We build 1U rack servers that must keep running when a power supply fails. We need a redundant, hot-swap mains supply; two sit side by side at the rear, and either must carry the whole server.

1. Output: 12 V at up to 41.7 A and 5 V standby at up to 4 A, 500 W together. A failed unit must not load its neighbour.
2. Input: 100 to 240 V, 50 to 60 Hz, through an IEC 60320 C14 inlet. Cord plugs have bodies up to 28 x 20 mm, and take 60 N to push in and 50 N to pull out.
3. Full output for 10 ms after the mains fails.
4. Efficiency of at least 88% at full load.
5. The bay takes a body 76 mm wide, 40 mm high over the outer 70 mm and 38 mm high beyond, with 0.4 mm to spare on each size. It is 350 mm deep.
6. The bay's socket takes a 1.6 mm card edge, 50 mm wide, ending 344 mm behind the unit's outer face, its underside 4 mm above the unit's underside. Its 1 mm key sits 1.2 mm right of centre. Parting the socket takes up to 80 N.
7. The unit must lock itself behind a sheet edge at the bay's left side, 11 mm behind the outer face and 33.4 mm up. One person must release and withdraw it without tools, with at most 15 N on the release.
8. At rest, nothing but the cord may stand more than 20 mm out of the rear.
9. Cooling air comes from inside the server at up to 40 °C and leaves at the rear, at most 20 K warmer.
10. Safety to IEC 62368-1, with 6.4 mm creepage from mains to output.
11. Mass at most 1.5 kg.
12. A status lamp at the rear.
13. Volume: 100,000 a year.

The maker is an electronics manufacturer with board assembly, a press shop and moulding, and suppliers for machining, casting, extrusion, forging, plating, die-cutting, windings and catalogue parts.

## Design

**What the bay and the loads ask**

The bay fixes the section, the card edge and the catch. Three forces matter: 80 N to part the socket, 60 N from the cord's plug going in, and 50 N from it coming out.

At 500 W and 88% efficiency, the heat may be 500/0.88 − 500 = 68 W. Carrying that away at a 20 K rise takes 68/(1.13 × 1005 × 20) = 3.0 l/s of air at 40 °C, along a box 38 mm high and packed with parts.

**A 40 mm fan in a 40 mm case**

The fan cannot sit at the inner end, where the body is only 38 mm high and the socket needs the space. It goes at the outer end beside the inlet. The inlet's 27 mm body and a 40 mm fan take 67 of the 74 mm between the walls.

With sheet above and below, only 38.2 mm of height is left. A 35 mm fan would fit, but has 77% of the face area. I keep the standard 40 x 28 mm fan and cut the floor and cover away around it. A 0.1 mm film over and under the fan closes the openings. The stack is nominally 40.2 mm high, in the bay's 40.4 mm.

The grille has 21 square openings of 6.4 mm, about 51% of the fan's face. The four corner openings are left out for the fan's screws. At the inner end air enters through 14 slots, 3 mm wide, and through the gap between the cover's end flange and the board.

**Three sheets make the case**

The base is a U channel of 1 mm galvanised steel, the panel is also 1 mm, and the cover is 0.8 mm because it carries no pull. Together they weigh about 0.6 kg. At 1.5 mm throughout they would weigh about 0.95 kg, too much of a 1.5 kg limit.

All three come from progressive dies, which at this volume also draw the collars for the threads in base and panel. The dies ask for one gauge per piece, bends of one thickness and reliefs at flange ends.

The base's walls step in by 1 mm above a height of 28.3 mm, so the cover's skirts lie outside them and still stay within 76 mm. Six hooks on the skirts enter L slots. The cover drops in 9 mm behind its place and slides forward, and two screws then hold it. Screws along both edges would also hold it, but would add driving time to every unit.

The base's walls run on past the floor as two guards. They end at 346 mm, 2 mm beyond the card edge, and protect it when the unit is set down.

**A grip that folds around the plug**

A fixed loop with 24 mm of finger room would stand about 26 mm out, beyond the 20 mm allowed. The handle therefore folds. It is a U of 2 x 11 mm steel strip that hangs in front of the panel with its bar below the plug. Swung out, it leaves 24 mm between bar and panel.

The worst pull is 80 N at the middle of the bar: 80 × 70.8/4 = 1,416 N·mm on a section modulus of 7.3 mm³, or 193 MPa. S355 yields at 355 MPa.

Each side turns on a shoulder rivet in an ear of the base. A wave washer in a 0.6 mm gap gives the friction that holds the handle where it is left. The rivet heads are countersunk flush, because the plug passes close by.

**One strip is spring, hook and stem**

A sliding bolt would need a guide, a coil spring and a hook. A single strip of hardened 420 stainless steel, 0.6 mm thick, does all three jobs. It is riveted inside the left wall. Its hook stands 2.5 mm out through a window, and its stem passes through a slot in the panel to a moulded thumb tab.

The hook's ramp meets the bay's edge on the way in. Its square face then sits 11.5 mm behind the outer face, leaving 0.5 mm of play behind the catch. The ends of the panel's slot stop the stem after 8.5 mm.

The tab should need about 9 N at the stop. At the strip's guide hole, 45 mm from the thumb, that gives 9 × 45/0.44 = 920 MPa, which suits only a hardened spring. The hole's edge sees a higher peak, still to be worked out against the strip's hardness.

**Turning mains into 12 V**

A boost stage draws a sine current and holds 395 V on a 470 µF capacitor. A resonant half bridge and transformer make 12 V, and a small flyback makes the standby supply.

Diodes on the output would lose about 41.7 × 0.5 = 21 W. The bought power parts already account for 36 W and the fan for 8 W, so diodes would leave only 3 W of the 68 W limit for the board's copper, its other switches and the control circuits. Timed MOSFETs are to rectify instead. More MOSFETs in series with the output are to keep a failed unit from loading its neighbour. The program does not draw these MOSFETs.

If the unit draws 550 W for 10 ms, it takes 5.5 J from the capacitor, which falls from 395 to about 364 V.

**Mains at one end, output at the other**

The main board is 1.6 mm FR4, and its inner end is the card edge. The mains side lies toward the inlet, and both transformers straddle the barrier. Their mains and output pins are at least 14 mm apart.

Two control circuits stand upright on 25 mm high cards. Laid flat, they would take about 2,500 mm² of board.

Two extruded aluminium sinks cool the mains-side power devices. They run along the air stream and are earthed through their feet. The fan's and lamp's circuits run behind them.

The board stands on nine clinched posts. Cut leads reach 1.2 mm below it, and 1.55 mm remains to a polycarbonate liner on the earthed floor. The card-edge copper is to be staggered, so that the returns make first and an enable contact breaks before the power pads part.

**Bought parts**

The fan, inlet, lamp, screws, clinched posts, washers, semiconductors and capacitors are catalogue items. Chokes and transformers are wound to order.

**Order of assembly**

1. Clinch the posts and earth stud into the base.
2. Fit fan, inlet and lamp to the panel, screw the panel in, and fasten the earth lead.
3. Rivet in the latch and the handle while the case is empty.
4. Slide in the liner, then lay in the finished board and screw it down.
5. Plug in the leads and stick on the fan films.
6. Stick an insulating film under the cover, slide the cover home, drive its two screws and label the unit.

**Check against the brief**

1. Output: rated 41.7 A at 12 V and 4 A at 5 V, 500 W together; to be tested, as is isolation from a failed neighbour.
2. Input: the C14 inlet is met; running from 100 to 240 V is to be tested. A 28 x 20 mm plug clears the folded handle by 1.6 mm at the side, 1.4 mm below and 0.9 mm at the corner. The inlet's hold at 60 and 50 N is to be tested.
3. Hold-up: to be tested, with the bulk voltage near 364 V after 10 ms.
4. Efficiency: to be tested; the estimate is 91%.
5. Bay: met at 76 mm wide and 38.1 mm over the labels, with guards ending at 346 mm. The height at the fan isn't shown: 40.2 mm leaves 0.2 mm for the frame's tolerance and for play in the bay, so a frame of 40.1 mm at most must be agreed with the fan's maker. The handle's rivets, in front of the bay, measure 76.9 mm across.
6. Card edge: sizes met, at 50 x 1.6 mm, ending at 344 mm and 4 mm up, with the key's slot 1.2 mm right of centre. The 80 N pull is met: about 9 N on each of the nine board posts, 193 MPa in the handle and, with all of it on one side, about 160 MPa in a rivet and 80 MPa in an ear, both of soft steel that yields at about 200 MPa.
7. Latch: no tools needed; the force, about 9 N, is to be tested.
8. Projection: met, 17.5 mm at the thumb tab.
9. Air: to be tested. The fan gives about 10.9 l/s unobstructed, against the 3.0 l/s needed.
10. Safety and creepage: to be tested on the finished board.
11. Mass: about 1.2 kg estimated, to be weighed.
12. Lamp: met.
13. Volume: the processes suit it, but 100,000 a year isn't shown until cycle times and capacity are worked out; tooling is not costed.

Four weak spots stay open. At the end of the thumb's stroke the hook is only about 0.6 mm inside the wall's outer face, so the tolerances of strip and slot must be added up before release. A plug body 31 mm wide would have just 0.1 mm beside the handle, and would need rounded corners to clear its bends. No flap stops air from flowing back if a fan fails; the buyer has yet to say whether the server can bear that, and if not, the unit needs one. The boost sink may run about 45 K above its air, or near 105 °C in air at 60 °C, so its devices' junction temperatures have to be calculated.

design.py (build123d, millimetres) builds the pieces and their assembly, and ends with product, the parts list, where each made piece names the folder of its shop programs. Its other words: bodies: what moves as one, the first standing still; joins: how the copies of a body hold; joints: a tree, each at 0 in the pose drawn; holds_by: the pair that keeps a setting, or hand, or load; flexible: thin and springy; stops: copies that meet at the end of a range; cables: drawn only; order: each copy with the way it comes from, and how far; show: about six seconds of the product at work; set: formed after fitting; part_of: the larger machine; in_place: wound, tied or threaded where it sits; limbs: a latch, tab or flap that bends as part of its piece; yearly: how many are made in a year; spec: the ratings, loads, sizes and flows of such a product; tools: tool points with their payload. Part 1 of 2:

FILE: design.py
"""Hot-swap 500 W power module for a 1U server: 100 to 240 V in, 12 V 41.7 A and 5 V standby 4 A out."""

from math import radians, tan

from build123d import *


# Case. x runs across it, y from the front panel to the card edge. Sheet is bent at a radius of its thickness.
WIDTH, HEIGHT, LENGTH, LOW = 76, 40, 336, 38  # LOW: height of the long part, behind the step
FAN, FAN_DEPTH, FILM = 40, 28, 0.1
BASE_T, PANEL_T, COVER_T = 1, 1, 0.8  # gauges
SIDE = WIDTH / 2
INSIDE = SIDE - BASE_T
RELIEF, CORNER = 1.2, 0.5
STEP_Y, STEP_ANGLE, SKIRT_Y, SKIRT_Z = 64.2, 60, 70.7, 31
RIM_Z, RIM_ANGLE, RIM_TOP, RIM_END = 28.3, 30, 36.9, 334
FLOOR_END, GUARD_END, GUARD_Z = 336.5, 346, (0, 20)
UPTURN_HALF, UPTURN_Z = 26, 3.2  # the floor's end is turned up under the card edge and rides over the bay's sill
HOOKS_Y, HOOK_LENGTH, HOOK_Z, HOOK_REACH = (91, 173, 255), 7.5, 30.8, 2.8
COVER_SLIDE, HOOK_SLOT_Z = 9, (30.2, 31.6)  # L slots under the skirts
TAB_Y, TAB_REACH = (45.5, 55.5), 8.5
VENTS, VENT_PITCH, VENT_WIDTH, VENT_Y, VENT_Z, FLANGE_Z = 14, 5.1, 3, 330.8, 18.6, 16.5
COVER_HALF, HEAD_HALF = INSIDE - 1, INSIDE - 0.25
FAN_X, FAN_Z, FAN_HOLES, FAN_HOLE = 15.1, FILM + FAN / 2, 32, 3.5  # standard 40 mm fan seat
BAY_X, BAY_Y = FAN_X - FAN / 2 - 0.4, PANEL_T + FAN_DEPTH + 0.6  # cut-outs for the fan in floor and cover

# Screws: thin countersunk heads outside; M3 into drawn collars. Every M3 screw carries a locking patch
M3, M3_CLEAR, CSK, CSK_HOLE, COLLAR = 3, 3.2, 5.1, 4, 1
FAN_SCREW_D, FAN_CSK, FAN_CSK_HOLE = 4, 5.6, 4.4  # thread-forming, into the fan's own holes
PANEL_SCREW_Z = (6, 33)
PANEL_SCREW_Y = {-1: 5.2, 1: 12}  # by side
COVER_SCREWS = ((-10.5, 5.1), (-32.7, sum(TAB_Y) / 2))
FLOOR_SCREW = COVER_SCREWS[0]  # takes the push of the cord's plug from the panel into the floor

# Front panel
PANEL_HALF, PANEL_FLANGE_Z, PANEL_FLANGE_LAND = 34.8, (2.4, 38), 3.4  # flanges inside the walls
PANEL_TAB_WIDTH, PANEL_TAB_Y, NOTCH_X, NOTCH_Z = 8, 8.7, -21, 37
CELL, CELL_PITCH, CELL_CHAMFER = 6.4, 7.6, 3
INLET_X, INLET_Z, INLET_WINDOW = -18.8, 15.2, (27.2, 19.8)
LAMP_X, SPARE_X, LAMP_Z, LAMP_HOLE = -18, -11, 32, 4

# IEC 60320 C14 inlet
INLET_FLANGE, INLET_PROUD, INLET_BACK = (30, 24), 3, 17
RECESS, RECESS_DEPTH, RECESS_CHAMFER = (24.25, 16.3), 17, 4.5
PIN, PIN_LENGTH, PIN_PITCH, EARTH_OFF, EARTH_LEAD, TERMINAL_Y = (2, 4), 12, 14, 4, 3, 23
INLET_WIRE = 3  # over the insulation of 1.25 mm2 of copper

# Handle
PIVOT_Y, PIVOT_Z, EAR_R = -8.5, 19.3, 6.3
HANDLE_T, HANDLE_WIDTH, HANDLE_DROP, HANDLE_HEEL, HANDLE_SWING = 2, 11, 16.5, 4.8, 130
HANDLE_R = 1.5 * HANDLE_T  # the least bend radius of its steel
WASHER_T, WASHER_GAP, PIVOT_D, PIVOT_TAIL, PIVOT_PLAY = 0.5, 0.6, 3, 2, 0.15  # friction washers and rivet shoulders
PIVOT_HEAD, PIVOT_CSK = 4.6, 4.7  # flush heads leave room for a C13 plug with a body 31 wide
HANDLE_SIDE = INSIDE - WASHER_GAP

# Latch
LEAF_T, LEAF_R, LEAF_WIDTH, LEAF_ROOT_WIDTH, LATCH_Z = 0.6, 0.9, 5.6, 11, 33.4  # the strip inside the wall
LEAF_END, LEAF_SHOULDER, LEAF_NECK = 45, 24, 19.5
RIVET_Y, RIVET_D, RIVET_CURL = 40.3, 3, 4.6
GUIDE_Y, GUIDE_BORE, GUIDE_HEIGHT, GUIDE_HOLE = 32, 2.4, 0.8, 3.7  # a drawn collar keeps the leaf from turning and lets it lift
RAMP_Y, RAMP_ANGLE, CATCH_Y, WINDOW_Y, WINDOW_HEIGHT = 18.6, 34, 11.8, (11.1, 19), 6.4  # the hook stands 2.5 out; its square face, 1
STEM_X, CRANK_Y, TANG_X, TANG_END, TANG_WIDTH, TANG_HOLE = -32.6, -9.5, -27, -15.5, 3.6, 1.2
LATCH_TRAVEL, LATCH_SWING, LIP = 8.5, 12.5, 2.5  # stroke at the panel and its angle about the root; a lip keeps the stem down
THUMB_X, THUMB_Y, THUMB_TIP_X, THUMB_HEEL_Y, THUMB_HEIGHT, THUMB_RIBS = (-34, -24.5), (-17.5, -4), -28, -9.5, 5.8, 5
THUMB_CHAMFER = 6.8  # clears panel and lamp as the tab tilts at the end of the stroke
LEAF_X, LEAF_ROOT, TANG_Z = -INSIDE + LEAF_T / 2, RIVET_Y - RIVET_CURL / 2, (LEAF_WIDTH - TANG_WIDTH) / 2

# Labels, left blank: width, length, x, y
RATING_LABEL, CODE_LABEL, LABEL_T = (60, 118, 0, 175.5), (25, 34, 17.5, 98.5), 0.1

BOARD_T, BOARD_Z, BOARD_HALF, BOARD_Y = 1.6, 4, 35.5, (37, 336.5)
CARD_HALF, CARD_END, CARD_CHAMFER, KEY_X, KEY_WIDTH, KEY_CHAMFER = 25, 344, 1.2, 1.2, 1.2, 1
POST_X, POST_HOLE = 31, 4.2
REAR_POSTS = [(-POST_X, 332.5), (POST_X, 332.5)]
EARTH_POSTS = [(-POST_X, 41), (POST_X, 41), (22, 166)]  # the last between the heat sinks
POSTS = REAR_POSTS + EARTH_POSTS + [(6, 98), (-POST_X, 152), (-POST_X, 220), (POST_X, 258)]  # the last four carry the heavy parts
DECK = BOARD_Z + BOARD_T

# Liners, earth stud, heat sinks, upright cards and the large parts on the board
LINER_T, LINER_R, LINER_Y, LINER_TOP, LINER_HOLE, TOP_LINER = 0.25, 1, (36, 328), 27.8, 5, (70, 256, 0, 200)
STUD_X, STUD_Y, LUG_T, LUG_LENGTH = -27, 29, 0.8, 13
SINK_X, SPINE, FINS, FIN_T, FIN_PITCH, FIN_LENGTH, DEVICE_Z, FOOT_IN, FOOT_DEPTH = 17, 6, 6, 1.1, 4.3, 11, 15, 4, 6
SINK_FOOT, UNDERCUT = (2, 8), 4  # the sinks are earthed through their feet, which stand back from the devices' leads
BOOST_SINK_Y, BRIDGE_SINK_Y = (62, 161), (171, 213)
RECTIFIER_Y, BOOST_SWITCH_Y, BOOST_DIODE_Y, BRIDGE_SWITCHES_Y = 110, 133, 149, (198, 182)
SINK_R = 0.4
GBU, TO220 = (22, 18.5, 3.5, 3.5), (10.2, 16, 4.7, 2.7)  # power packages: width, height, thickness, tab
FILTER_CHOKES, BOOST_CHOKE, BULK_CAPACITOR = ((-12, 72), (-12, 102)), (-6, 135), (-17.5, 207)
BULK_D, BULK_LENGTH, BULK_AXIS, GLUE_BED = 30, 50, 15.5, (14, 30, 2)
BARRIER_Y = 246  # mains side before it; low-voltage side behind it, and in a lane behind the sinks to the fan and lamp
MAIN_TRANSFORMER, STANDBY_TRANSFORMER = (-17, BARRIER_Y), (14, BARRIER_Y)
CONTROL_HEADER, DRIVE_HEADER, CONTROL_CARD, DRIVE_CARD, UPRIGHT_LIFT = (28, 300), (0, 186), (56, 25), (46, 25), 2.5
CONTROL_PLACES, DRIVE_PLACES, HEADER_PIN, PITCH, HEADER_OFF, HEADER_ROW = 20, 16, 0.64, 2.54, 2.9, 2.2
CONTROL_NETS = "GND +5VSB PWM TACH LAMP HEAT MAINS_OK ENABLE TRIM GND SHUNT_P SHUNT_N PS_KILL SHARE ADDRESS ALERT SCL SDA POWER_OK PS_ON"
DRIVE_NETS = "RETURN BOOST_GATE BROWN_OUT VSENSE PGND VCC LINE FEEDBACK TANK_SENSE LOW_GATE HIGH_GATE BRIDGE"
MAINS_PLUG, FAN_PLUG, LAMP_PLUG = (-16, 45), (20.5, 42), (10, 42)
LEAD_D, LEAD_HOLE, LEAD_OUT = 1, 1.3, 1.2
GBU_LEAD, LEAD_HOLES = 1.4, {"D1": 1.6}  # the rectifier's flat leads, across their corners

# Leads of the large parts, in the order of their pin numbers
SWITCH_LEADS = [(-2.7, PITCH), (-6.9, 0), (-2.7, -PITCH)]
DIODE_LEADS = [(-2.7, PITCH), (-2.7, -PITCH)]
RECTIFIER_LEADS = [(-2.7, k * PITCH) for k in (3, 1, -1, -3)]
FILTER_LEADS = [(7, -5), (7, 5), (-7, -5), (-7, 5)]
BOOST_LEADS = [(0, -8), (5, 0)]
BULK_LEADS = [(-5, 2.5), (5, 2.5)]
MAIN_LEADS = [(12, -15), (-12, -15)] + [(x, y) for y in (12.5, 15.5) for x in (-14, -11.5, -9, -3.75, -1.25, 1.25, 3.75, 9, 11.5, 14)]
STANDBY_LEADS = [(-8, -7.5), (-2.5, -7.5), (4, -7.5), (8, -7.5), (-4, 7.5), (4, 7.5)]
CONTROL_LEADS, DRIVE_ROW = ([(0, (k - (count - 1) / 2) * PITCH) for k in range(count)] for count in (CONTROL_PLACES, DRIVE_PLACES))
DRIVE_LEADS = DRIVE_ROW[:10] + DRIVE_ROW[-2:]  # pins are left out before the high side
LEADED = {
    "L1": (FILTER_CHOKES[0], FILTER_LEADS), "L2": (FILTER_CHOKES[1], FILTER_LEADS), "L3": (BOOST_CHOKE, BOOST_LEADS),
    "D1": ((SINK_X, RECTIFIER_Y), RECTIFIER_LEADS), "D2": ((SINK_X, BOOST_DIODE_Y), DIODE_LEADS),
    "Q1": ((SINK_X, BOOST_SWITCH_Y), SWITCH_LEADS), "C6": (BULK_CAPACITOR, BULK_LEADS),
    "Q2": ((SINK_X, BRIDGE_SWITCHES_Y[0]), SWITCH_LEADS), "Q3": ((SINK_X, BRIDGE_SWITCHES_Y[1]), SWITCH_LEADS),
    "T1": (MAIN_TRANSFORMER, MAIN_LEADS), "T2": (STANDBY_TRANSFORMER, STANDBY_LEADS),
    "J3": (CONTROL_HEADER, CONTROL_LEADS), "J6": (DRIVE_HEADER, DRIVE_LEADS),
}
SINK_FEET = [(SINK_X + sum(SINK_FOOT) / 2, y) for y0, y1 in (BOOST_SINK_Y, BRIDGE_SINK_Y) for y in (y0 + FOOT_IN, y1 - FOOT_IN)]
DEVICES = {RECTIFIER_Y: GBU, **dict.fromkeys((BOOST_SWITCH_Y, BOOST_DIODE_Y, *BRIDGE_SWITCHES_Y), TO220)}

UP = (Align.CENTER, Align.CENTER, Align.MIN)
DOWN = (Align.CENTER, Align.CENTER, Align.MAX)


def both_sides(half):
    """The corners of the right half, with their mirror image before them."""
    return [(-u, *rest) for u, *rest in reversed(half)] + half


# Middle lines of the bent sheets
WALL_X, SKIRT_X, PANEL_X, TAB_Z = SIDE - BASE_T / 2, SIDE - COVER_T / 2, INSIDE - PANEL_T / 2, HEIGHT - COVER_T
HEAD_LINE = both_sides([(WALL_X, BASE_T / 2), (WALL_X, HEIGHT)])
RIM_LINE = both_sides([(WALL_X, BASE_T / 2), (WALL_X, RIM_Z), (WALL_X - BASE_T, RIM_Z + BASE_T / tan(radians(RIM_ANGLE))), (WALL_X - BASE_T, RIM_TOP)])
TAB_LINE = both_sides([(WALL_X, BASE_T / 2), (WALL_X, TAB_Z - BASE_T / 2), (SIDE - TAB_REACH, TAB_Z - BASE_T / 2)])
UPTURN_ROOT = LENGTH - 2.5 * BASE_T
UPTURN_LINE = [(UPTURN_ROOT, BASE_T / 2), (LENGTH - BASE_T / 2, BASE_T / 2), (LENGTH - BASE_T / 2, UPTURN_Z)]
ROOF_Z = LOW - COVER_T / 2
COVER_LINE = [(0, HEIGHT - COVER_T / 2), (STEP_Y, HEIGHT - COVER_T / 2), (STEP_Y + (HEIGHT - LOW) / tan(radians(STEP_ANGLE)), ROOF_Z),
              (LENGTH - COVER_T / 2, ROOF_Z), (LENGTH - COVER_T / 2, FLANGE_Z)]
SKIRT_LINE = both_sides([(SKIRT_X, ROOF_Z), (SKIRT_X, SKIRT_Z)])
HOOK_LINE = both_sides([(SKIRT_X, ROOF_Z), (SKIRT_X, HOOK_Z), (SKIRT_X - HOOK_REACH, HOOK_Z)])
PANEL_LINE = [(-PANEL_X, PANEL_SCREW_Y[-1] + PANEL_FLANGE_LAND), (-PANEL_X, PANEL_T / 2), (PANEL_X, PANEL_T / 2), (PANEL_X, PANEL_SCREW_Y[1] + PANEL_FLANGE_LAND)]
PANEL_TAB_LINE = [(PANEL_TAB_Y, BASE_T + PANEL_T / 2), (PANEL_T / 2, BASE_T + PANEL_T / 2), (PANEL_T / 2, TAB_Z - PANEL_T / 2), (PANEL_TAB_Y, TAB_Z - PANEL_T / 2)]
HANDLE_LINE = both_sides([(HANDLE_SIDE - HANDLE_T / 2, -HANDLE_DROP), (HANDLE_SIDE - HANDLE_T / 2, HANDLE_HEEL)])
LEAF_LINE = [(LEAF_X, LEAF_END), (LEAF_X, RAMP_Y), (LEAF_X - (RAMP_Y - CATCH_Y) * tan(radians(RAMP_ANGLE)), CATCH_Y),
             (STEM_X, CATCH_Y), (STEM_X, CRANK_Y), (TANG_X, CRANK_Y), (TANG_X, TANG_END)]
LINER_LINE = both_sides([(INSIDE - LINER_T / 2, BASE_T + LINER_T / 2), (INSIDE - LINER_T / 2, LINER_TOP)])

# Outlines: corners (u, v) or (u, v, radius)
TAB_ROOT, HOOK_ROOT = TAB_Z - 2.6 * BASE_T, HOOK_Z + 2.2 * COVER_T
HEAD_WALL = [  # y, z: the high front part of a wall, with the handle's ear and the notch for the screw tab
    (0, PIVOT_Z - EAR_R, CORNER), (PIVOT_Y - EAR_R, PIVOT_Z - EAR_R, 6), (PIVOT_Y - EAR_R, PIVOT_Z + EAR_R, 6), (0, PIVOT_Z + EAR_R, CORNER), (0, HEIGHT, CORNER),
    (TAB_Y[0] - RELIEF, HEIGHT, CORNER), (TAB_Y[0] - RELIEF, TAB_ROOT, CORNER), (TAB_Y[1] + RELIEF, TAB_ROOT, CORNER), (TAB_Y[1] + RELIEF, HEIGHT, CORNER),
    (SKIRT_Y - RELIEF, HEIGHT, 2.5), (SKIRT_Y - RELIEF, RIM_Z - 1, CORNER), (SKIRT_Y, RIM_Z - 1, CORNER)]
RIM_WALL = [(SKIRT_Y, RIM_TOP, CORNER)] + [  # y, z: the stepped-in rim, with an L slot for each hook
    (y + dy, z, CORNER) for y in HOOKS_Y for dy, z in (
        (COVER_SLIDE - 0.5, RIM_TOP), (COVER_SLIDE - 0.5, HOOK_SLOT_Z[1]), (-0.8, HOOK_SLOT_Z[1]), (-0.8, HOOK_SLOT_Z[0]),
        (COVER_SLIDE + HOOK_LENGTH + 0.8, HOOK_SLOT_Z[0]), (COVER_SLIDE + HOOK_LENGTH + 0.8, RIM_TOP))
] + [(RIM_END, RIM_TOP, CORNER), (RIM_END, RIM_Z - 1, CORNER), (LENGTH, RIM_Z - 1, CORNER), (LENGTH, GUARD_Z[1], 1)]
GUARD_ROOT = 2.6 * BASE_T
GUARD = [(GUARD_END, GUARD_Z[1], 2), (GUARD_END, GUARD_Z[0], 2), (FLOOR_END + RELIEF, GUARD_Z[0], CORNER),
         (FLOOR_END + RELIEF, GUARD_ROOT, CORNER), (FLOOR_END, GUARD_ROOT, CORNER)]
FLOOR_NOTCH = [(UPTURN_HALF + RELIEF, FLOOR_END), (UPTURN_HALF + RELIEF, UPTURN_ROOT)]  # x, y: beside the upturn
COVER_HEAD = [  # x, y: the raised front of the cover, which lies between the walls
    (-COVER_HALF, SKIRT_Y - RELIEF), (-HEAD_HALF, SKIRT_Y - RELIEF), (-HEAD_HALF, 0, CORNER), (BAY_X, 0, CORNER),
    (BAY_X, BAY_Y, CORNER), (HEAD_HALF, BAY_Y, CORNER), (HEAD_HALF, SKIRT_Y - RELIEF), (COVER_HALF, SKIRT_Y - RELIEF)]
PANEL_TAB_X = (COVER_SCREWS[0][0] - PANEL_TAB_WIDTH / 2, COVER_SCREWS[0][0] + PANEL_TAB_WIDTH / 2)
SLOT_X = (STEM_X - LEAF_T / 2, STEM_X + LEAF_T / 2 + LATCH_TRAVEL)  # its ends stop the latch
SLOT_Z = (LATCH_Z - WINDOW_HEIGHT / 2, LATCH_Z + WINDOW_HEIGHT / 2)
FOOT_X, FOOT_Z = (RELIEF - PANEL_HALF, PANEL_TAB_X[1]), BASE_T + 2.2 * PANEL_T  # the flange on the floor
PANEL_FOOT = [(-PANEL_HALF, FOOT_Z), (BAY_X + 0.2, FOOT_Z), (BAY_X + 0.2, FILM), (PANEL_HALF, FILM, CORNER)]  # x, z
PANEL_TOP = [
    (PANEL_HALF, HEIGHT, CORNER), (BAY_X + 0.1, HEIGHT, CORNER), (BAY_X + 0.1, NOTCH_Z), (PANEL_TAB_X[0] - RELIEF, NOTCH_Z, CORNER),
    (PANEL_TAB_X[0] - RELIEF, TAB_Z, CORNER), (NOTCH_X, TAB_Z, CORNER), (NOTCH_X, NOTCH_Z, CORNER), (SLOT_X[1], NOTCH_Z, CORNER),
    (SLOT_X[1], SLOT_Z[0], 0.2), (SLOT_X[0], SLOT_Z[0], 0.2), (SLOT_X[0], SLOT_Z[1], 0.2), (SLOT_X[0] + LIP, SLOT_Z[1], CORNER),
    (SLOT_X[0] + LIP, TAB_Z, CORNER), (-PANEL_HALF, TAB_Z, CORNER)]
FAN_SCREWS = [(FAN_X + i * FAN_HOLES / 2, FAN_Z + k * FAN_HOLES / 2) for i in (-1, 1) for k in (-1, 1)]
LEAF_EDGE = both_sides([  # z, y
    (LEAF_ROOT_WIDTH / 2, LEAF_END, 1), (LEAF_ROOT_WIDTH / 2, LEAF_SHOULDER, 1), (LEAF_WIDTH / 2, LEAF_NECK, 1)])
LEAF_EDGE += [(LEAF_WIDTH / 2, TANG_END, CORNER), (TANG_Z - TANG_WIDTH / 2, TANG_END, CORNER), (TANG_Z - TANG_WIDTH / 2, THUMB_Y[1] + 0.5, 1), (-LEAF_WIDTH / 2, -CORNER, 1)]
LEAF_HOLES = {(0, RIVET_Y): RIVET_D + 0.1, (0, GUIDE_Y): GUIDE_HOLE, (TANG_Z, TANG_END + 2.5): TANG_HOLE}  # diameters; the last keys the thumb tab
BOARD_EDGE = both_sides([(BOARD_HALF, BOARD_Y[0], 1), (BOARD_HALF, BOARD_Y[1], 1), (CARD_HALF, BOARD_Y[1], CORNER),
                         (CARD_HALF, CARD_END - CARD_CHAMFER), (CARD_HALF - CARD_CHAMFER, CARD_END)]) + [
    (KEY_X - x, *rest) for x, *rest in both_sides([(KEY_WIDTH / 2, BOARD_Y[1], CORNER), (KEY_WIDTH / 2, CARD_END - KEY_CHAMFER), (KEY_WIDTH / 2 + KEY_CHAMFER, CARD_END)])]
FILM_SIZE = (INSIDE - BAY_X - 0.4, BAY_Y - 0.4)  # one film over the fan; a second under it


def grille_cell(i, k):
    """One opening of the fan grille; those beside a fan screw have their outer corner cut off."""
    corners = []
    for u, v in ((-1, -1), (1, -1), (1, 1), (-1, 1)):
        x, z = FAN_X + i * CELL_PITCH + u * CELL / 2, FAN_Z + k * CELL_PITCH + v * CELL / 2
        if abs(i * k) == 2 and u * i > 0 and v * k > 0:
            cut = [(x, z - v * CELL_CHAMFER, CORNER), (x - u * CELL_CHAMFER, z, CORNER)]
            corners += cut if u == v else cut[::-1]
        else:
            corners.append((x, z, CORNER))
    return corners


GRILLE = {(i, k): grille_cell(i, k) for i in range(-2, 3) for k in range(-2, 3) if abs(i * k) < 4}


def outline(corners):
    with BuildSketch() as sketch:
        Polygon(*[c[:2] for c in corners], align=None)
        for u, v, radius in (c for c in corners if len(c) == 3):
            fillet(sketch.vertices().sort_by_distance((u, v, 0))[0], radius)
    return sketch.sketch


def bent(line, thickness, radius=None):
    """The section of a sheet that is bent along its middle line."""
    with BuildSketch() as sketch:
        with BuildLine():
            FilletPolyline(*line, radius=(radius or thickness) + thickness / 2)
        trace(line_width=thickness)
    return sketch.sketch


def across(y):
    """The x, z plane at y; it extrudes toward the front."""
    return Plane.XZ.offset(-y)


def on_wall(side, y, z, x=SIDE):
    """A place on a side wall, with its z pointing outward."""
    return Location((side * x, y, z), (0, side * 90, 0))

def on_panel(x, z, y=0):
    """A place on the front panel, with its z pointing outward."""
    return Location((x, y, z), (90, 0, 0))


def under(x, y, z=0):
    """A place on an underside, with its z pointing down."""
    return Location((x, y, z), (180, 0, 0))


def collar(thickness, bore=M3, height=COLLAR):
    """A drawn collar under a sheet's face."""
    with BuildPart() as part:
        Cylinder((bore + thickness) / 2, thickness + height, align=DOWN)
    return part.part


def make_base():
    with BuildPart() as base:
        with BuildSketch(across(SKIRT_Y - RELIEF / 2)):
            add(bent(HEAD_LINE, BASE_T))
        extrude(amount=SKIRT_Y - PIVOT_Y + EAR_R)
        with BuildSketch(across(FLOOR_END)):
            add(bent(RIM_LINE, BASE_T))
        extrude(amount=FLOOR_END - SKIRT_Y + RELIEF / 2)
        with BuildSketch(Plane.YZ):
            add(outline([(0, 0), *HEAD_WALL, *RIM_WALL, (GUARD_END, GUARD_Z[1]), (GUARD_END, 0)]))
        extrude(amount=WIDTH, both=True, mode=Mode.INTERSECT)
        with BuildSketch(Plane.YZ.offset(INSIDE), Plane.YZ.offset(-SIDE)):
            add(outline([*GUARD, (LENGTH, GUARD_ROOT), (LENGTH, GUARD_Z[1])]))
        extrude(amount=BASE_T)
        with BuildSketch(across(TAB_Y[1])):
            add(bent(TAB_LINE, BASE_T))
        extrude(amount=TAB_Y[1] - TAB_Y[0])
        with BuildSketch():
            add(outline([(BAY_X, -1), (WIDTH, -1), (WIDTH, BAY_Y), (BAY_X, BAY_Y, CORNER)]))  # room for the fan
            add(outline(both_sides(FLOOR_NOTCH[::-1])))
        extrude(amount=GUARD_ROOT, mode=Mode.SUBTRACT)
        with BuildSketch(Plane.YZ):
            add(bent(UPTURN_LINE, BASE_T))
        extrude(amount=UPTURN_HALF, both=True)
        with BuildSketch(Plane.YZ.offset(-SIDE)):
            with Locations((sum(WINDOW_Y) / 2, LATCH_Z)):
                RectangleRounded(WINDOW_Y[1] - WINDOW_Y[0], WINDOW_HEIGHT, CORNER)
        extrude(amount=BASE_T, mode=Mode.SUBTRACT)
        with Locations(under(*FLOOR_SCREW), *[on_wall(side, y, z) for side, y in PANEL_SCREW_Y.items() for z in PANEL_SCREW_Z]):
            CounterSinkHole(CSK_HOLE / 2, CSK / 2, BASE_T, 90)
        with Locations(on_wall(-1, RIVET_Y, LATCH_Z)):
            CounterSinkHole(RIVET_D / 2 + 0.05, RIVET_D / 2 + 0.45, BASE_T, 90)
        with Locations(on_wall(-1, GUIDE_Y, LATCH_Z)):
            add(collar(BASE_T, GUIDE_BORE, GUIDE_HEIGHT))
            Hole(GUIDE_BORE / 2, BASE_T + GUIDE_HEIGHT)
        with Locations(*[on_wall(side, PIVOT_Y, PIVOT_Z) for side in (-1, 1)]):
            Hole(PIVOT_TAIL / 2 + 0.05, BASE_T)
        with Locations((*COVER_SCREWS[1], TAB_Z)):
            add(collar(BASE_T))
            Hole(M3 / 2, BASE_T + COLLAR)
        with Locations(*POSTS):
            Hole(POST_HOLE / 2, BASE_T)
        with Locations((STUD_X, STUD_Y)):
            Hole(M3 / 2, BASE_T)
    return base.part


def make_cover():
    with BuildPart() as cover:
        with BuildSketch(Plane.YZ):
            add(bent(COVER_LINE, COVER_T))
        extrude(amount=SIDE, both=True)
        with BuildSketch():
            add(outline([*COVER_HEAD, (COVER_HALF, LENGTH), (-COVER_HALF, LENGTH)]))
        extrude(amount=HEIGHT, mode=Mode.INTERSECT)
        with BuildSketch(across(RIM_END)):
            add(bent(SKIRT_LINE, COVER_T))
        extrude(amount=RIM_END - SKIRT_Y)
        with Locations(*[(0, y + HOOK_LENGTH / 2, HOOK_ROOT) for y in HOOKS_Y]):
            Box(WIDTH, HOOK_LENGTH + 2 * COVER_T, HOOK_ROOT, align=DOWN, mode=Mode.SUBTRACT)
        with BuildSketch(*[across(y + HOOK_LENGTH) for y in HOOKS_Y]):
            add(bent(HOOK_LINE, COVER_T))
        extrude(amount=HOOK_LENGTH)
        vent = LENGTH - VENT_Y
        with BuildSketch(Plane.XY.offset(LOW)):
            with Locations((0, LENGTH)), GridLocations(VENT_PITCH, 0, VENTS, 1):
                SlotOverall(2 * vent, VENT_WIDTH, rotation=90)
        extrude(amount=-2 * COVER_T, mode=Mode.SUBTRACT)
        with BuildSketch(across(LENGTH)):
            with Locations((0, LOW)), GridLocations(VENT_PITCH, 0, VENTS, 1):
                SlotOverall(2 * (LOW - VENT_Z), VENT_WIDTH, rotation=90)
        extrude(amount=2 * COVER_T, mode=Mode.SUBTRACT)
        with Locations(*[(x, y, HEIGHT) for x, y in COVER_SCREWS]):
            CounterSinkHole(CSK_HOLE / 2, CSK / 2, COVER_T, 90)
    return cover.part


def make_front_panel():
    with BuildPart() as panel:
        with BuildSketch(Plane.XY.offset(PANEL_FLANGE_Z[0])):
            add(bent(PANEL_LINE, PANEL_T))
            Rectangle(2 * PANEL_HALF, 2 * PANEL_T, mode=Mode.SUBTRACT)
        extrude(amount=PANEL_FLANGE_Z[1] - PANEL_FLANGE_Z[0])
        with BuildSketch(across(PANEL_T)):
            add(outline(PANEL_FOOT + PANEL_TOP))
            add([outline(cell) for cell in GRILLE.values()], mode=Mode.SUBTRACT)
            with Locations((INLET_X, INLET_Z)):
                RectangleRounded(*INLET_WINDOW, CORNER, mode=Mode.SUBTRACT)
            with Locations((LAMP_X, LAMP_Z), (SPARE_X, LAMP_Z)):
                Circle(LAMP_HOLE / 2, mode=Mode.SUBTRACT)
        extrude(amount=PANEL_T)
        for (left, right), line in ((FOOT_X, [*PANEL_TAB_LINE[:2], (PANEL_T / 2, FOOT_Z)]), (PANEL_TAB_X, [(PANEL_T / 2, NOTCH_Z), *PANEL_TAB_LINE[2:]])):
            with BuildSketch(Plane.YZ.offset(left)):
                add(bent(line, PANEL_T))
            extrude(amount=right - left)
        with Locations(*[on_panel(x, z) for x, z in FAN_SCREWS]):
            CounterSinkHole(FAN_CSK_HOLE / 2, FAN_CSK / 2, PANEL_T, 90)
        with Locations((*COVER_SCREWS[0], TAB_Z), under(*FLOOR_SCREW, BASE_T), *[on_wall(side, y, z, INSIDE) for side, y in PANEL_SCREW_Y.items() for z in PANEL_SCREW_Z]):
            add(collar(PANEL_T))
            Hole(M3 / 2, PANEL_T + COLLAR)
    return panel.part


def make_handle():
    with BuildPart() as handle:
        with BuildSketch(Plane.XZ):
            add(bent(HANDLE_LINE, HANDLE_T, HANDLE_R))
        extrude(amount=HANDLE_WIDTH / 2, both=True)
        fillet(handle.edges().filter_by(Axis.X).group_by(Axis.Z)[-1], HANDLE_T)
        with Locations(*[on_wall(side, 0, 0, HANDLE_T - HANDLE_SIDE) for side in (-1, 1)]):
            CounterSinkHole((PIVOT_D + PIVOT_PLAY) / 2, PIVOT_CSK / 2, HANDLE_T, 90)
    return handle.part


def make_pivot_rivet(staked=True):
    """Countersunk shoulder rivet. The ear's outer face is z = 0; the tail is upset over it."""
    shoulder, spread, height = -BASE_T - WASHER_GAP - HANDLE_T, 3.4, 0.45
    with BuildPart() as rivet:
        with Locations((0, 0, shoulder)):
            Cone(PIVOT_HEAD / 2, PIVOT_D / 2, (PIVOT_HEAD - PIVOT_D) / 2, align=UP)
            Cylinder(PIVOT_D / 2, WASHER_GAP + HANDLE_T, align=UP)
        Cylinder(PIVOT_TAIL / 2, BASE_T, align=DOWN)
        if staked:
            Cylinder(spread / 2, height, align=UP)
        else:
            Cylinder(PIVOT_TAIL / 2, height * (spread / PIVOT_TAIL) ** 2, align=UP)
    return rivet.part


def make_latch_leaf():
    with BuildPart() as leaf:
        with BuildSketch():
            add(bent(LEAF_LINE, LEAF_T, LEAF_R))
        extrude(amount=LEAF_ROOT_WIDTH / 2, both=True)
        with BuildSketch(Plane.ZY):
            add(outline(LEAF_EDGE))
            for place, diameter in LEAF_HOLES.items():
                with Locations(place):
                    Circle(diameter / 2, mode=Mode.SUBTRACT)
        extrude(amount=WIDTH, mode=Mode.INTERSECT)
    return leaf.part


def make_thumb_tab(room_for_leaf=True):
    (left, right), (tip, back) = THUMB_X, THUMB_Y
    slope = Edge.make_line((left, THUMB_HEEL_Y), (THUMB_TIP_X, tip))
    with BuildPart() as tab:
        with BuildSketch():
            Polygon((left, back), (left, THUMB_HEEL_Y), (THUMB_TIP_X, tip), (right, tip), (right, back - THUMB_CHAMFER), (right - THUMB_CHAMFER, back), align=None)
        extrude(amount=THUMB_HEIGHT / 2, taper=1)
        fillet(tab.edges().group_by(Axis.Z)[1], 1)
        with Locations(*[slope @ ((k + 1) / (THUMB_RIBS + 1)) for k in range(THUMB_RIBS)]):
            Cone(0.4, 0.35, THUMB_HEIGHT / 2 - 0.6, align=UP)
        mirror(about=Plane.XY)
        with BuildSketch(Plane.XY.offset(-THUMB_HEIGHT / 2)):  # cored out from below
            Polygon((left + 2.6, CRANK_Y - 1.3), (TANG_X - 1.3, tip + 2.6), (TANG_X - 1.3, CRANK_Y - 1.3), align=None)
        extrude(amount=THUMB_HEIGHT - 1.8, taper=1, mode=Mode.SUBTRACT)
        fillet(tab.edges(Select.LAST) - tab.edges().group_by(Axis.Z)[0], CORNER)
        if room_for_leaf:
            add(Pos(0, 0, -TANG_Z) * make_latch_leaf(), mode=Mode.SUBTRACT)
    return tab.part


def make_sheet(width, length, thickness, radius=1):
    """A die-cut film or label."""
    with BuildPart() as sheet:
        with BuildSketch():
            RectangleRounded(width, length, radius)
        extrude(amount=thickness)
    return sheet.part


def make_fan_film():
    return make_sheet(*FILM_SIZE, FILM, CORNER)


def make_rating_label():
    return make_sheet(*RATING_LABEL[:2], LABEL_T)


def make_code_label():
    return make_sheet(*CODE_LABEL[:2], LABEL_T)


def make_top_liner():
    return make_sheet(*TOP_LINER[:2], LINER_T)


def make_liner():
    with BuildPart() as liner:
        with BuildSketch(across(LINER_Y[1])):
            add(bent(LINER_LINE, LINER_T, LINER_R))
        extrude(amount=LINER_Y[1] - LINER_Y[0])
        with Locations(*POSTS):
            Hole(LINER_HOLE / 2)
    return liner.part


FINS_Z = [DEVICE_Z + (k - 1.5) * FIN_PITCH for k in range(FINS)]
SINK_SECTION = [(0, UNDERCUT), (SINK_FOOT[0], UNDERCUT), (SINK_FOOT[0], 0), (SINK_FOOT[1], 0), (SINK_FOOT[1], FINS_Z[0] - FIN_T / 2)] + [  # x, z
    corner for z in FINS_Z for corner in ((SPINE, z - FIN_T / 2), (SPINE + FIN_LENGTH, z - FIN_T / 2), (SPINE + FIN_LENGTH, z + FIN_T / 2), (SPINE, z + FIN_T / 2))
][1:-1] + [(0, FINS_Z[-1] + FIN_T / 2)]


def sink_holes(span):
    """Where devices and feet are screwed on, from the sink's front end."""
    return [y - span[0] for y in DEVICES if span[0] < y < span[1]], [FOOT_IN, span[1] - span[0] - FOOT_IN]


def make_sink(span):
    devices, feet = sink_holes(span)
    with BuildPart() as sink:
        with BuildSketch(Plane.XZ):
            add(outline([(x, z, SINK_R) for x, z in SINK_SECTION]))
        extrude(amount=span[0] - span[1])
        with Locations(*[on_wall(-1, y, DEVICE_Z, 0) for y in devices]):
            Hole(M3 / 2, SPINE + 1)
        with Locations(*[(sum(SINK_FOOT) / 2, y) for y in feet]):
            Hole(M3 / 2, FOOT_DEPTH)
    return sink.part


def make_boost_sink():
    return make_sink(BOOST_SINK_Y)


def make_bridge_sink():
    return make_sink(BRIDGE_SINK_Y)


def make_main_board():
    with BuildPart() as board:
        with BuildSketch():
            add(outline(BOARD_EDGE))
            with Locations(*POSTS, *SINK_FEET):
                Circle(M3_CLEAR / 2, mode=Mode.SUBTRACT)
            for ref, ((x, y), places) in LEADED.items():
                with Locations(*[(x + u, y + v) for u, v in places]):
                    Circle(LEAD_HOLES.get(ref, LEAD_HOLE) / 2, mode=Mode.SUBTRACT)
        extrude(amount=BOARD_T)
    return board.part


def make_upright_card(size, places):
    with BuildPart() as card:
        with BuildSketch():
            RectangleRounded(*size, 1, align=(Align.CENTER, Align.MIN))
            with Locations(*[(-y, HEADER_ROW) for _, y in places]):
                Circle(LEAD_HOLE / 2, mode=Mode.SUBTRACT)
        extrude(amount=BOARD_T)
    return card.part

def make_control_card():
    return make_upright_card(CONTROL_CARD, CONTROL_LEADS)


def make_drive_card():
    return make_upright_card(DRIVE_CARD, DRIVE_LEADS)


# Bought parts, as outlines with their leads. Chokes and transformers are wound to order, with these pin patterns


def leads(places, top=1, diameter=LEAD_D):
    """Leads that pass down through the board, whose top is z = 0."""
    return [Solid.make_cylinder(diameter / 2, top + BOARD_T + LEAD_OUT, Plane((x, y, -BOARD_T - LEAD_OUT))) for x, y in places]


def make_choke(outer, thickness, places, turn=0):
    with BuildPart() as choke:
        with Locations(Location((0, 0, outer / 2 + 1), (90, turn, 0))):
            Cylinder(outer / 2, thickness)
            Hole(outer / 6)
        fillet(choke.edges().filter_by(GeomType.CIRCLE), 3.5)
        Box(outer - 6, thickness + 1, 2, rotation=(0, 0, turn), align=UP)
        add(leads(places))
    return choke.part


def make_transformer(width, length, height, places):
    with BuildPart() as transformer:
        Box(width, length, 2, align=UP)
        Box(width, 0.55 * width, height, align=UP)
        with Locations((0, 0, height / 2 + 1)):
            Box(0.82 * width, width, 0.62 * height, mode=Mode.SUBTRACT)
            Cylinder(0.39 * width, 0.62 * height)
        add(leads(places))
    return transformer.part


def make_bulk_capacitor():
    with BuildPart() as capacitor:
        with BuildSketch(Plane.XZ):
            with Locations((0, BULK_AXIS)):
                Circle(BULK_D / 2)
        extrude(amount=BULK_LENGTH)
        fillet(capacitor.edges().filter_by(GeomType.CIRCLE), 1.5)
        add(leads(BULK_LEADS, BULK_AXIS))
        with Locations(*[(x, y / 2, BULK_AXIS) for x, y in BULK_LEADS]):
            Box(1.2, 4, 1)
    return capacitor.part


def make_glue_bed():
    with BuildPart() as bed:
        with Locations((0, -BULK_LENGTH / 2)):
            Box(*GLUE_BED, align=UP)
        add(make_bulk_capacitor(), mode=Mode.SUBTRACT)
    return bed.part


def make_device(package, places, lead=LEAD_D):
    """An insulated power package. Its back, x = 0, lies on the sink, on thermal paste."""
    width, height, thickness, tab = package
    with BuildPart() as device:
        with Locations((0, 0, 2.5)):
            Box(tab, width, height, align=(Align.MAX, Align.CENTER, Align.MIN))
            Box(thickness, width, 9, align=(Align.MAX, Align.CENTER, Align.MIN))
        with Locations(on_wall(-1, 0, DEVICE_Z, 0)):
            Hole(M3_CLEAR / 2)
        add(leads(places, 3.2, lead))
        for x, y in places:
            with Locations((x, y, 2.7)):
                Box(-x - 2, LEAD_D, 0.6, align=(Align.MIN, Align.CENTER, Align.MIN))
    return device.part


def make_header(places):
    with BuildPart() as header:
        Box(PITCH, len(places) * PITCH, UPRIGHT_LIFT, align=UP)
        with Locations(*places):
            Box(HEADER_PIN, HEADER_PIN, UPRIGHT_LIFT, align=UP, mode=Mode.SUBTRACT)
    return header.part


def make_header_pin():
    knee = UPRIGHT_LIFT + HEADER_ROW
    with BuildPart() as pin:
        with BuildSketch(Plane.XZ):
            add(bent([(0, -BOARD_T - LEAD_OUT), (0, knee), (HEADER_OFF + BOARD_T + LEAD_OUT, knee)], HEADER_PIN))
        extrude(amount=HEADER_PIN / 2, both=True)
    return pin.part


def make_fan_frame():
    """Outlet face at z = 0, inlet below it."""
    flange, hub = 5, 22
    with BuildPart() as frame:
        with BuildSketch(Plane.XY, Plane.XY.offset(flange - FAN_DEPTH)):
            RectangleRounded(FAN, FAN, 2)
            with GridLocations(FAN_HOLES, FAN_HOLES, 2, 2):
                Circle(FAN_HOLE / 2, mode=Mode.SUBTRACT)
        extrude(amount=-flange)
        Cylinder(FAN / 2 - 0.05, FAN_DEPTH, align=DOWN)
        Hole(FAN / 2 - 1)
        with Locations((0, 0, -FILM)):
            Cylinder(hub / 2, 7, align=DOWN)
            Cylinder(1.5, FAN_DEPTH - 4, align=DOWN)
            with PolarLocations(15, 5, 20):
                Box(8.8, 1, 6, align=DOWN)
    return frame.part


def make_fan_rotor():
    with BuildPart() as rotor:
        with Locations((0, 0, -17.5)):
            with PolarLocations(14, 5):
                Box(10, 18, 0.9, rotation=(50, 0, 0))
            Cylinder(FAN / 2 - 1.6, 19, mode=Mode.INTERSECT)
            Cylinder(11, 19)
        Hole(1.55, FAN_DEPTH - 3.7)
    return rotor.part


def make_fan_hub_label():
    with BuildPart() as label:
        Cylinder(10.5, FILM, align=DOWN)
    return label.part


PINS = {"live": (PIN_PITCH / 2, EARTH_OFF / 2), "neutral": (-PIN_PITCH / 2, EARTH_OFF / 2), "earth": (0, -EARTH_OFF / 2)}


def make_inlet():
    """The panel's face is z = 0."""
    width, height = INLET_WINDOW[0] - 0.2, INLET_WINDOW[1] - 0.2
    with BuildPart() as inlet:
        with BuildSketch():
            RectangleRounded(*INLET_FLANGE, 1.5)
        extrude(amount=INLET_PROUD)
        with BuildSketch():
            RectangleRounded(width, height, 1)
        extrude(amount=-INLET_BACK)
        with BuildSketch(Plane.ZY):  # snap barbs
            for way in (-1, 1):
                add(outline([(-PANEL_T, way * height / 2), (-PANEL_T, way * (height / 2 + 0.6)), (-5, way * height / 2)]))
        extrude(amount=5, both=True)
        with BuildSketch(Plane.XY.offset(INLET_PROUD)) as recess:
            Rectangle(*RECESS)
            chamfer(recess.vertices().group_by(Axis.Y)[0], RECESS_CHAMFER)
            fillet(recess.vertices(), 1.5)
        extrude(amount=-RECESS_DEPTH, mode=Mode.SUBTRACT)
        with Locations(*PINS.values()):
            Box(*PIN, 2 * TERMINAL_Y, mode=Mode.SUBTRACT)
    return inlet.part


def make_inlet_pin(length):
    with BuildPart() as pin:
        with Locations((0, 0, -TERMINAL_Y)):
            Box(*PIN, TERMINAL_Y + INLET_PROUD - RECESS_DEPTH + length, align=UP)
        chamfer(pin.edges().group_by(Axis.Z)[-1], 0.6)
    return pin.part


def make_lamp():
    with BuildPart() as lamp:
        Cylinder(LAMP_HOLE / 2 + 0.3, 0.8, align=UP)
        fillet(lamp.edges().sort_by(Axis.Z)[-1], 0.6)
        Cylinder(LAMP_HOLE / 2 - 0.05, 6, align=DOWN)
        with Locations((0, 0, -PANEL_T)):  # snap barb
            Cone(LAMP_HOLE / 2 - 0.05, LAMP_HOLE / 2 + 0.3, 2, align=DOWN)
        with GridLocations(PITCH, 0, 2, 1):
            Box(0.5, 0.5, 10, align=DOWN)
    return lamp.part


def cross_recess(top):
    with BuildPart() as recess:
        with Locations((0, 0, top)):
            Box(3, 0.7, 1.6, align=DOWN)
            Box(0.7, 3, 1.6, align=DOWN)
            Cone(0.5, 1.5, 1.6, align=DOWN, mode=Mode.INTERSECT)
    return recess.part


def make_flat_screw(diameter, head, length):
    with BuildPart() as screw:
        Cone(head / 2 - 0.7, head / 2, 0.7, align=DOWN)
        Cylinder(diameter / 2, length, align=DOWN)
        add(cross_recess(0), mode=Mode.SUBTRACT)
    return screw.part


def make_pan_screw(length):
    with BuildPart() as screw:
        Cylinder(2.8, 2.4, align=UP)
        fillet(screw.edges().sort_by(Axis.Z)[-1], 1.25)
        Cylinder(M3 / 2, length, align=DOWN)
        add(cross_recess(2.4), mode=Mode.SUBTRACT)
    return screw.part


def make_button_screw(length):
    with BuildPart() as screw:
        Cylinder(2.85, 1.65, align=UP)
        fillet(screw.edges().sort_by(Axis.Z)[-1], 1.4)
        Cylinder(M3 / 2, length, align=DOWN)
        with BuildSketch(Plane.XY.offset(1.65)):
            RegularPolygon(1, 6, major_radius=False)
        extrude(amount=-1.1, mode=Mode.SUBTRACT)
    return screw.part


def make_ring(outer, bore, height):
    with BuildPart() as ring:
        Cylinder(outer / 2, height, align=UP)
        if bore:
            Hole(bore / 2)
    return ring.part


def make_leaf_rivet():
    with BuildPart() as rivet:
        Cone(RIVET_D / 2, RIVET_D / 2 + 0.45, 0.45, align=DOWN)
        Cylinder(RIVET_D / 2, BASE_T + LEAF_T, align=DOWN)
        with Locations((0, 0, -BASE_T - LEAF_T)):
            Cylinder(RIVET_CURL / 2, 0.4, align=DOWN)
        Hole(RIVET_D / 2 - 0.3)
    return rivet.part


def make_nut():
    with BuildPart() as nut:
        with BuildSketch():
            RegularPolygon(2.75, 6, major_radius=False)
            Circle(M3 / 2, mode=Mode.SUBTRACT)
        extrude(amount=2.4)
    return nut.part


def make_lug():
    with BuildPart() as lug:
        Cylinder(3.3, LUG_T, align=UP)
        Box(7, 3, LUG_T, align=(Align.MIN, Align.CENTER, Align.MIN))
        with Locations(Location((LUG_LENGTH, 0, 1.7), (0, 90, 0))):
            Cylinder(1.7, 7, align=DOWN)
        Hole(M3_CLEAR / 2)
    return lug.part


if __name__ == "__main__":
    case_screw, fan_screw, board_screw, device_screw = make_flat_screw(M3, CSK, 4), make_flat_screw(FAN_SCREW_D, FAN_CSK, 8), make_pan_screw(5), make_pan_screw(8)
    sink_screw, standoff, wave_washer = make_button_screw(6), make_ring(POST_HOLE, M3, BOARD_Z), make_ring(7, M3_CLEAR, WASHER_T)
    pivot_rivet, film, mains_pin = make_pivot_rivet(), make_fan_film(), make_inlet_pin(PIN_LENGTH)
    filter_choke, switch, header_pin = make_choke(25, 13, FILTER_LEADS), make_device(TO220, SWITCH_LEADS), make_header_pin()
    fan, inlet, deck = on_panel(FAN_X, FAN_Z, PANEL_T), on_panel(INLET_X, INLET_Z), Pos(0, 0, DECK)
    upright = Plane((HEADER_OFF + BOARD_T, 0, UPRIGHT_LIFT), x_dir=(0, -1, 0), z_dir=(-1, 0, 0)).location
    assembly = Compound(children=[
        Location() * make_base(),  # Base-1
        Location() * make_cover(),  # Cover-1
        Location() * make_front_panel(),  # Front panel-1
        *[on_wall(side, y, z) * case_screw for side, y in PANEL_SCREW_Y.items() for z in PANEL_SCREW_Z],  # Case screw
        *[Pos(x, y, HEIGHT) * case_screw for x, y in COVER_SCREWS],  # Case screw
        under(*FLOOR_SCREW) * case_screw,  # Case screw-7
        Pos(0, PIVOT_Y, PIVOT_Z) * make_handle(),  # Handle-1
        *[on_wall(side, PIVOT_Y, PIVOT_Z, HANDLE_SIDE) * wave_washer for side in (-1, 1)],  # Wave washer
        *[on_wall(side, PIVOT_Y, PIVOT_Z) * pivot_rivet for side in (-1, 1)],  # Pivot rivet
        Pos(0, 0, LATCH_Z) * make_latch_leaf(),  # Latch leaf-1
        Pos(0, 0, LATCH_Z + TANG_Z) * make_thumb_tab(),  # Thumb tab-1
        on_wall(-1, RIVET_Y, LATCH_Z) * make_leaf_rivet(),  # Leaf rivet-1
        fan * make_fan_frame(),  # Fan frame-1
        fan * make_fan_rotor(),  # Fan rotor-1
        fan * make_fan_hub_label(),  # Fan hub label-1
        *[on_panel(x, z) * fan_screw for x, z in FAN_SCREWS],  # Fan screw
        *[Pos((BAY_X + INSIDE) / 2, BAY_Y / 2, z) * film for z in (0, FILM + FAN)],  # Fan film
        inlet * make_inlet(),  # Inlet-1
        *[inlet * Pos(PINS[pole]) * mains_pin for pole in ("live", "neutral")],  # Mains pin
        inlet * Pos(PINS["earth"]) * make_inlet_pin(PIN_LENGTH + EARTH_LEAD),  # Earth pin-1
        on_panel(LAMP_X, LAMP_Z) * make_lamp(),  # Status lamp-1
        Pos(STUD_X, STUD_Y) * make_ring(M3, 0, 8),  # Earth stud-1
        Pos(STUD_X, STUD_Y, BASE_T) * make_ring(6, M3_CLEAR, WASHER_T),  # Toothed washer-1
        Pos(STUD_X, STUD_Y, BASE_T + WASHER_T) * make_lug(),  # Earth lug-1
        Pos(STUD_X, STUD_Y, BASE_T + WASHER_T + LUG_T) * make_nut(),  # Earth nut-1
        *[Pos(x, y) * standoff for x, y in POSTS],  # Standoff
        Location() * make_liner(),  # Liner-1
        Pos(*TOP_LINER[2:], LOW - COVER_T - LINER_T) * make_top_liner(),  # Top liner-1
        Pos(0, 0, BOARD_Z) * make_main_board(),  # Main board-1
        *[deck * Pos(x, y) * board_screw for x, y in POSTS],  # Board screw
        deck * Pos(SINK_X, BOOST_SINK_Y[0]) * make_boost_sink(),  # Boost sink-1
        deck * Pos(SINK_X, BRIDGE_SINK_Y[0]) * make_bridge_sink(),  # Bridge sink-1
        *[under(x, y, BOARD_Z) * sink_screw for x, y in SINK_FEET],  # Sink screw
        deck * Pos(SINK_X, RECTIFIER_Y) * make_device(GBU, RECTIFIER_LEADS, GBU_LEAD),  # Rectifier-1
        deck * Pos(SINK_X, BOOST_SWITCH_Y) * switch,  # Boost MOSFET-1
        deck * Pos(SINK_X, BOOST_DIODE_Y) * make_device(TO220, DIODE_LEADS),  # Boost diode-1
        *[deck * Pos(SINK_X, y) * switch for y in BRIDGE_SWITCHES_Y],  # Bridge MOSFET
        *[deck * on_wall(-1, y, DEVICE_Z, package[-1] - SINK_X) * device_screw for y, package in DEVICES.items()],  # Device screw
        *[deck * Pos(place) * filter_choke for place in FILTER_CHOKES],  # Filter choke
        deck * Pos(BOOST_CHOKE) * make_choke(29, 16, BOOST_LEADS, 90),  # Boost choke-1
        deck * Pos(BULK_CAPACITOR) * make_bulk_capacitor(),  # Bulk capacitor-1
        deck * Pos(BULK_CAPACITOR) * make_glue_bed(),  # Glue bed-1
        deck * Pos(MAIN_TRANSFORMER) * make_transformer(33, 35, 29, MAIN_LEADS),  # Main transformer-1
        deck * Pos(STANDBY_TRANSFORMER) * make_transformer(21, 19, 18, STANDBY_LEADS),  # Standby transformer-1
        deck * Pos(CONTROL_HEADER) * make_header(CONTROL_LEADS),  # Long header-1
        deck * Pos(DRIVE_HEADER) * make_header(DRIVE_ROW),  # Header-1
        *[deck * Pos(place) * Pos(lead) * header_pin for place, pins in (LEADED["J3"], LEADED["J6"]) for lead in pins],  # Header pin
        deck * Pos(CONTROL_HEADER) * upright * make_control_card(),  # Control card-1
        deck * Pos(DRIVE_HEADER) * upright * make_drive_card(),  # Drive card-1
        Pos(*RATING_LABEL[2:], LOW) * make_rating_label(),  # Rating label-1
        Pos(*CODE_LABEL[2:], LOW) * make_code_label(),  # Code label-1
    ])


def copies(name, count):
    return [f"{name}-{k + 1}" for k in range(count)]


def put(names, way=(0, 0, 1), travel=50):
    return {"put": [names] if isinstance(names, str) else names, "from": list(way), "travel": travel}


def wire(finish, d, *points):
    """A wire through points, each with the way it runs there."""
    return {"d": d, "finish": f"{finish} plastic", "through": [["case", list(at), list(way)] for at, way in points]}


def terminal(pole):
    return INLET_X + PINS[pole][0], TERMINAL_Y, INLET_Z + PINS[pole][1]


def mains_wire(pole, finish, side):
    """From the inlet, over into the plug on the board."""
    x, y = MAINS_PLUG[0] + side * 3.96, MAINS_PLUG[1]
    return wire(finish, INLET_WIRE, (terminal(pole), BACK), ((x, y - 11, DECK + 20), RISE), ((x, y - 5, DECK + 27), BACK), ((x, y, DECK + 21), DROP), ((x, y, DECK), DROP))


def thin_wire(finish, plug, off, *start):
    """From the fan or the lamp, down into its plug at the front of the board's low-voltage lane."""
    return wire(finish, 1.1, *start, *[((plug[0] + off, plug[1], DECK + z), DROP) for z in (10, 0)])


BACK, FRONT, RIGHT, LEFT, RISE, DROP = (0, 1, 0), (0, -1, 0), (1, 0, 0), (-1, 0, 0), (0, 0, 1), (0, 0, -1)
FAN_UNIT = "fan 40 x 28 12 V 8 W 23 CFM 450 Pa, four wires, ball bearings, runs from 4.5 V"
INLET_UNIT = "IEC 60320 C14 inlet 250 V 10 A, snap-in"
HEADER_UNIT = "pin header strip at 2.54, right angle"
ENAMELLED_WIRE = "#b87333 paint"
GALVANISED = {"material": "galvanised steel DX51D", "finish": "zinc steel"}
MAGNETICS = [*copies("Filter choke", 2), "Boost choke-1", "Main transformer-1", "Standby transformer-1"]
BOOST_DEVICES, BRIDGE_DEVICES = ["Rectifier-1", "Boost MOSFET-1", "Boost diode-1"], copies("Bridge MOSFET", 2)
CARD_PINS = copies("Header pin", len(CONTROL_LEADS + DRIVE_LEADS))
CONTROL_PINS, DRIVE_PINS = CARD_PINS[:CONTROL_PLACES], CARD_PINS[CONTROL_PLACES:]

product = {
    "name": "Hot-swap 500 W server power module",
    "yearly": 100000,
    "part_of": "1U server",
    "pieces": {
        "Base": {"folder": "base", **GALVANISED},
        "Cover": {"folder": "cover", **GALVANISED},
        "Front panel": {"folder": "front_panel", **GALVANISED},
        "Handle": {"folder": "handle", "material": "structural steel S355", "finish": "nickel"},
        "Pivot rivet": {"folder": "pivot_rivet", "material": "cold-heading steel C10C", "finish": "nickel", "set": True},
        "Latch leaf": {"folder": "latch_leaf", "material": "stainless steel 420", "finish": "stainless steel"},
        "Thumb tab": {"folder": "thumb_tab", "material": "PC-ABS V0", "finish": "#85404a plastic"},
        "Fan film": {"folder": "fan_film", "material": "PC V0", "finish": "#45484a plastic", "flexible": True},
        "Liner": {"folder": "liner", "material": "PC V0", "finish": "black plastic", "flexible": True},
        "Top liner": {"folder": "top_liner", "material": "PC V0", "finish": "black plastic", "flexible": True},
        "Rating label": {"folder": "rating_label", "material": "PET", "finish": "white plastic", "flexible": True},
        "Code label": {"folder": "code_label", "material": "PET", "finish": "white plastic", "flexible": True},
        "Boost sink": {"folder": "boost_sink", "material": "aluminium 6063-T6", "finish": "aluminium"},
        "Bridge sink": {"folder": "bridge_sink", "material": "aluminium 6063-T6", "finish": "aluminium"},
        "Main board": {"folder": "main_board", "material": "FR4", "finish": "green plastic"},
        "Control card": {"folder": "control_card", "material": "FR4", "finish": "green plastic"},
        "Drive card": {"folder": "drive_card", "material": "FR4", "finish": "green plastic"},
        "Case screw": {"bought": "countersunk screw M3x4, thin head, cross recess", "material": "steel", "finish": "zinc steel",
                       "threads": [{"male": True, "d": M3, "pitch": 0.5, "from": [0, 0, -0.7], "to": [0, 0, -4]}]},
        "Fan screw": {"bought": "countersunk thread-forming screw 4x8, thin head, cross recess", "material": "steel", "finish": "zinc steel",
                      "threads": [{"male": True, "d": FAN_SCREW_D, "pitch": -1.4, "from": [0, 0, -0.7], "to": [0, 0, -8]}]},
        "Board screw": {"bought": "ISO7045 M3x5"},
        "Sink screw": {"bought": "ISO7380 M3x6"},
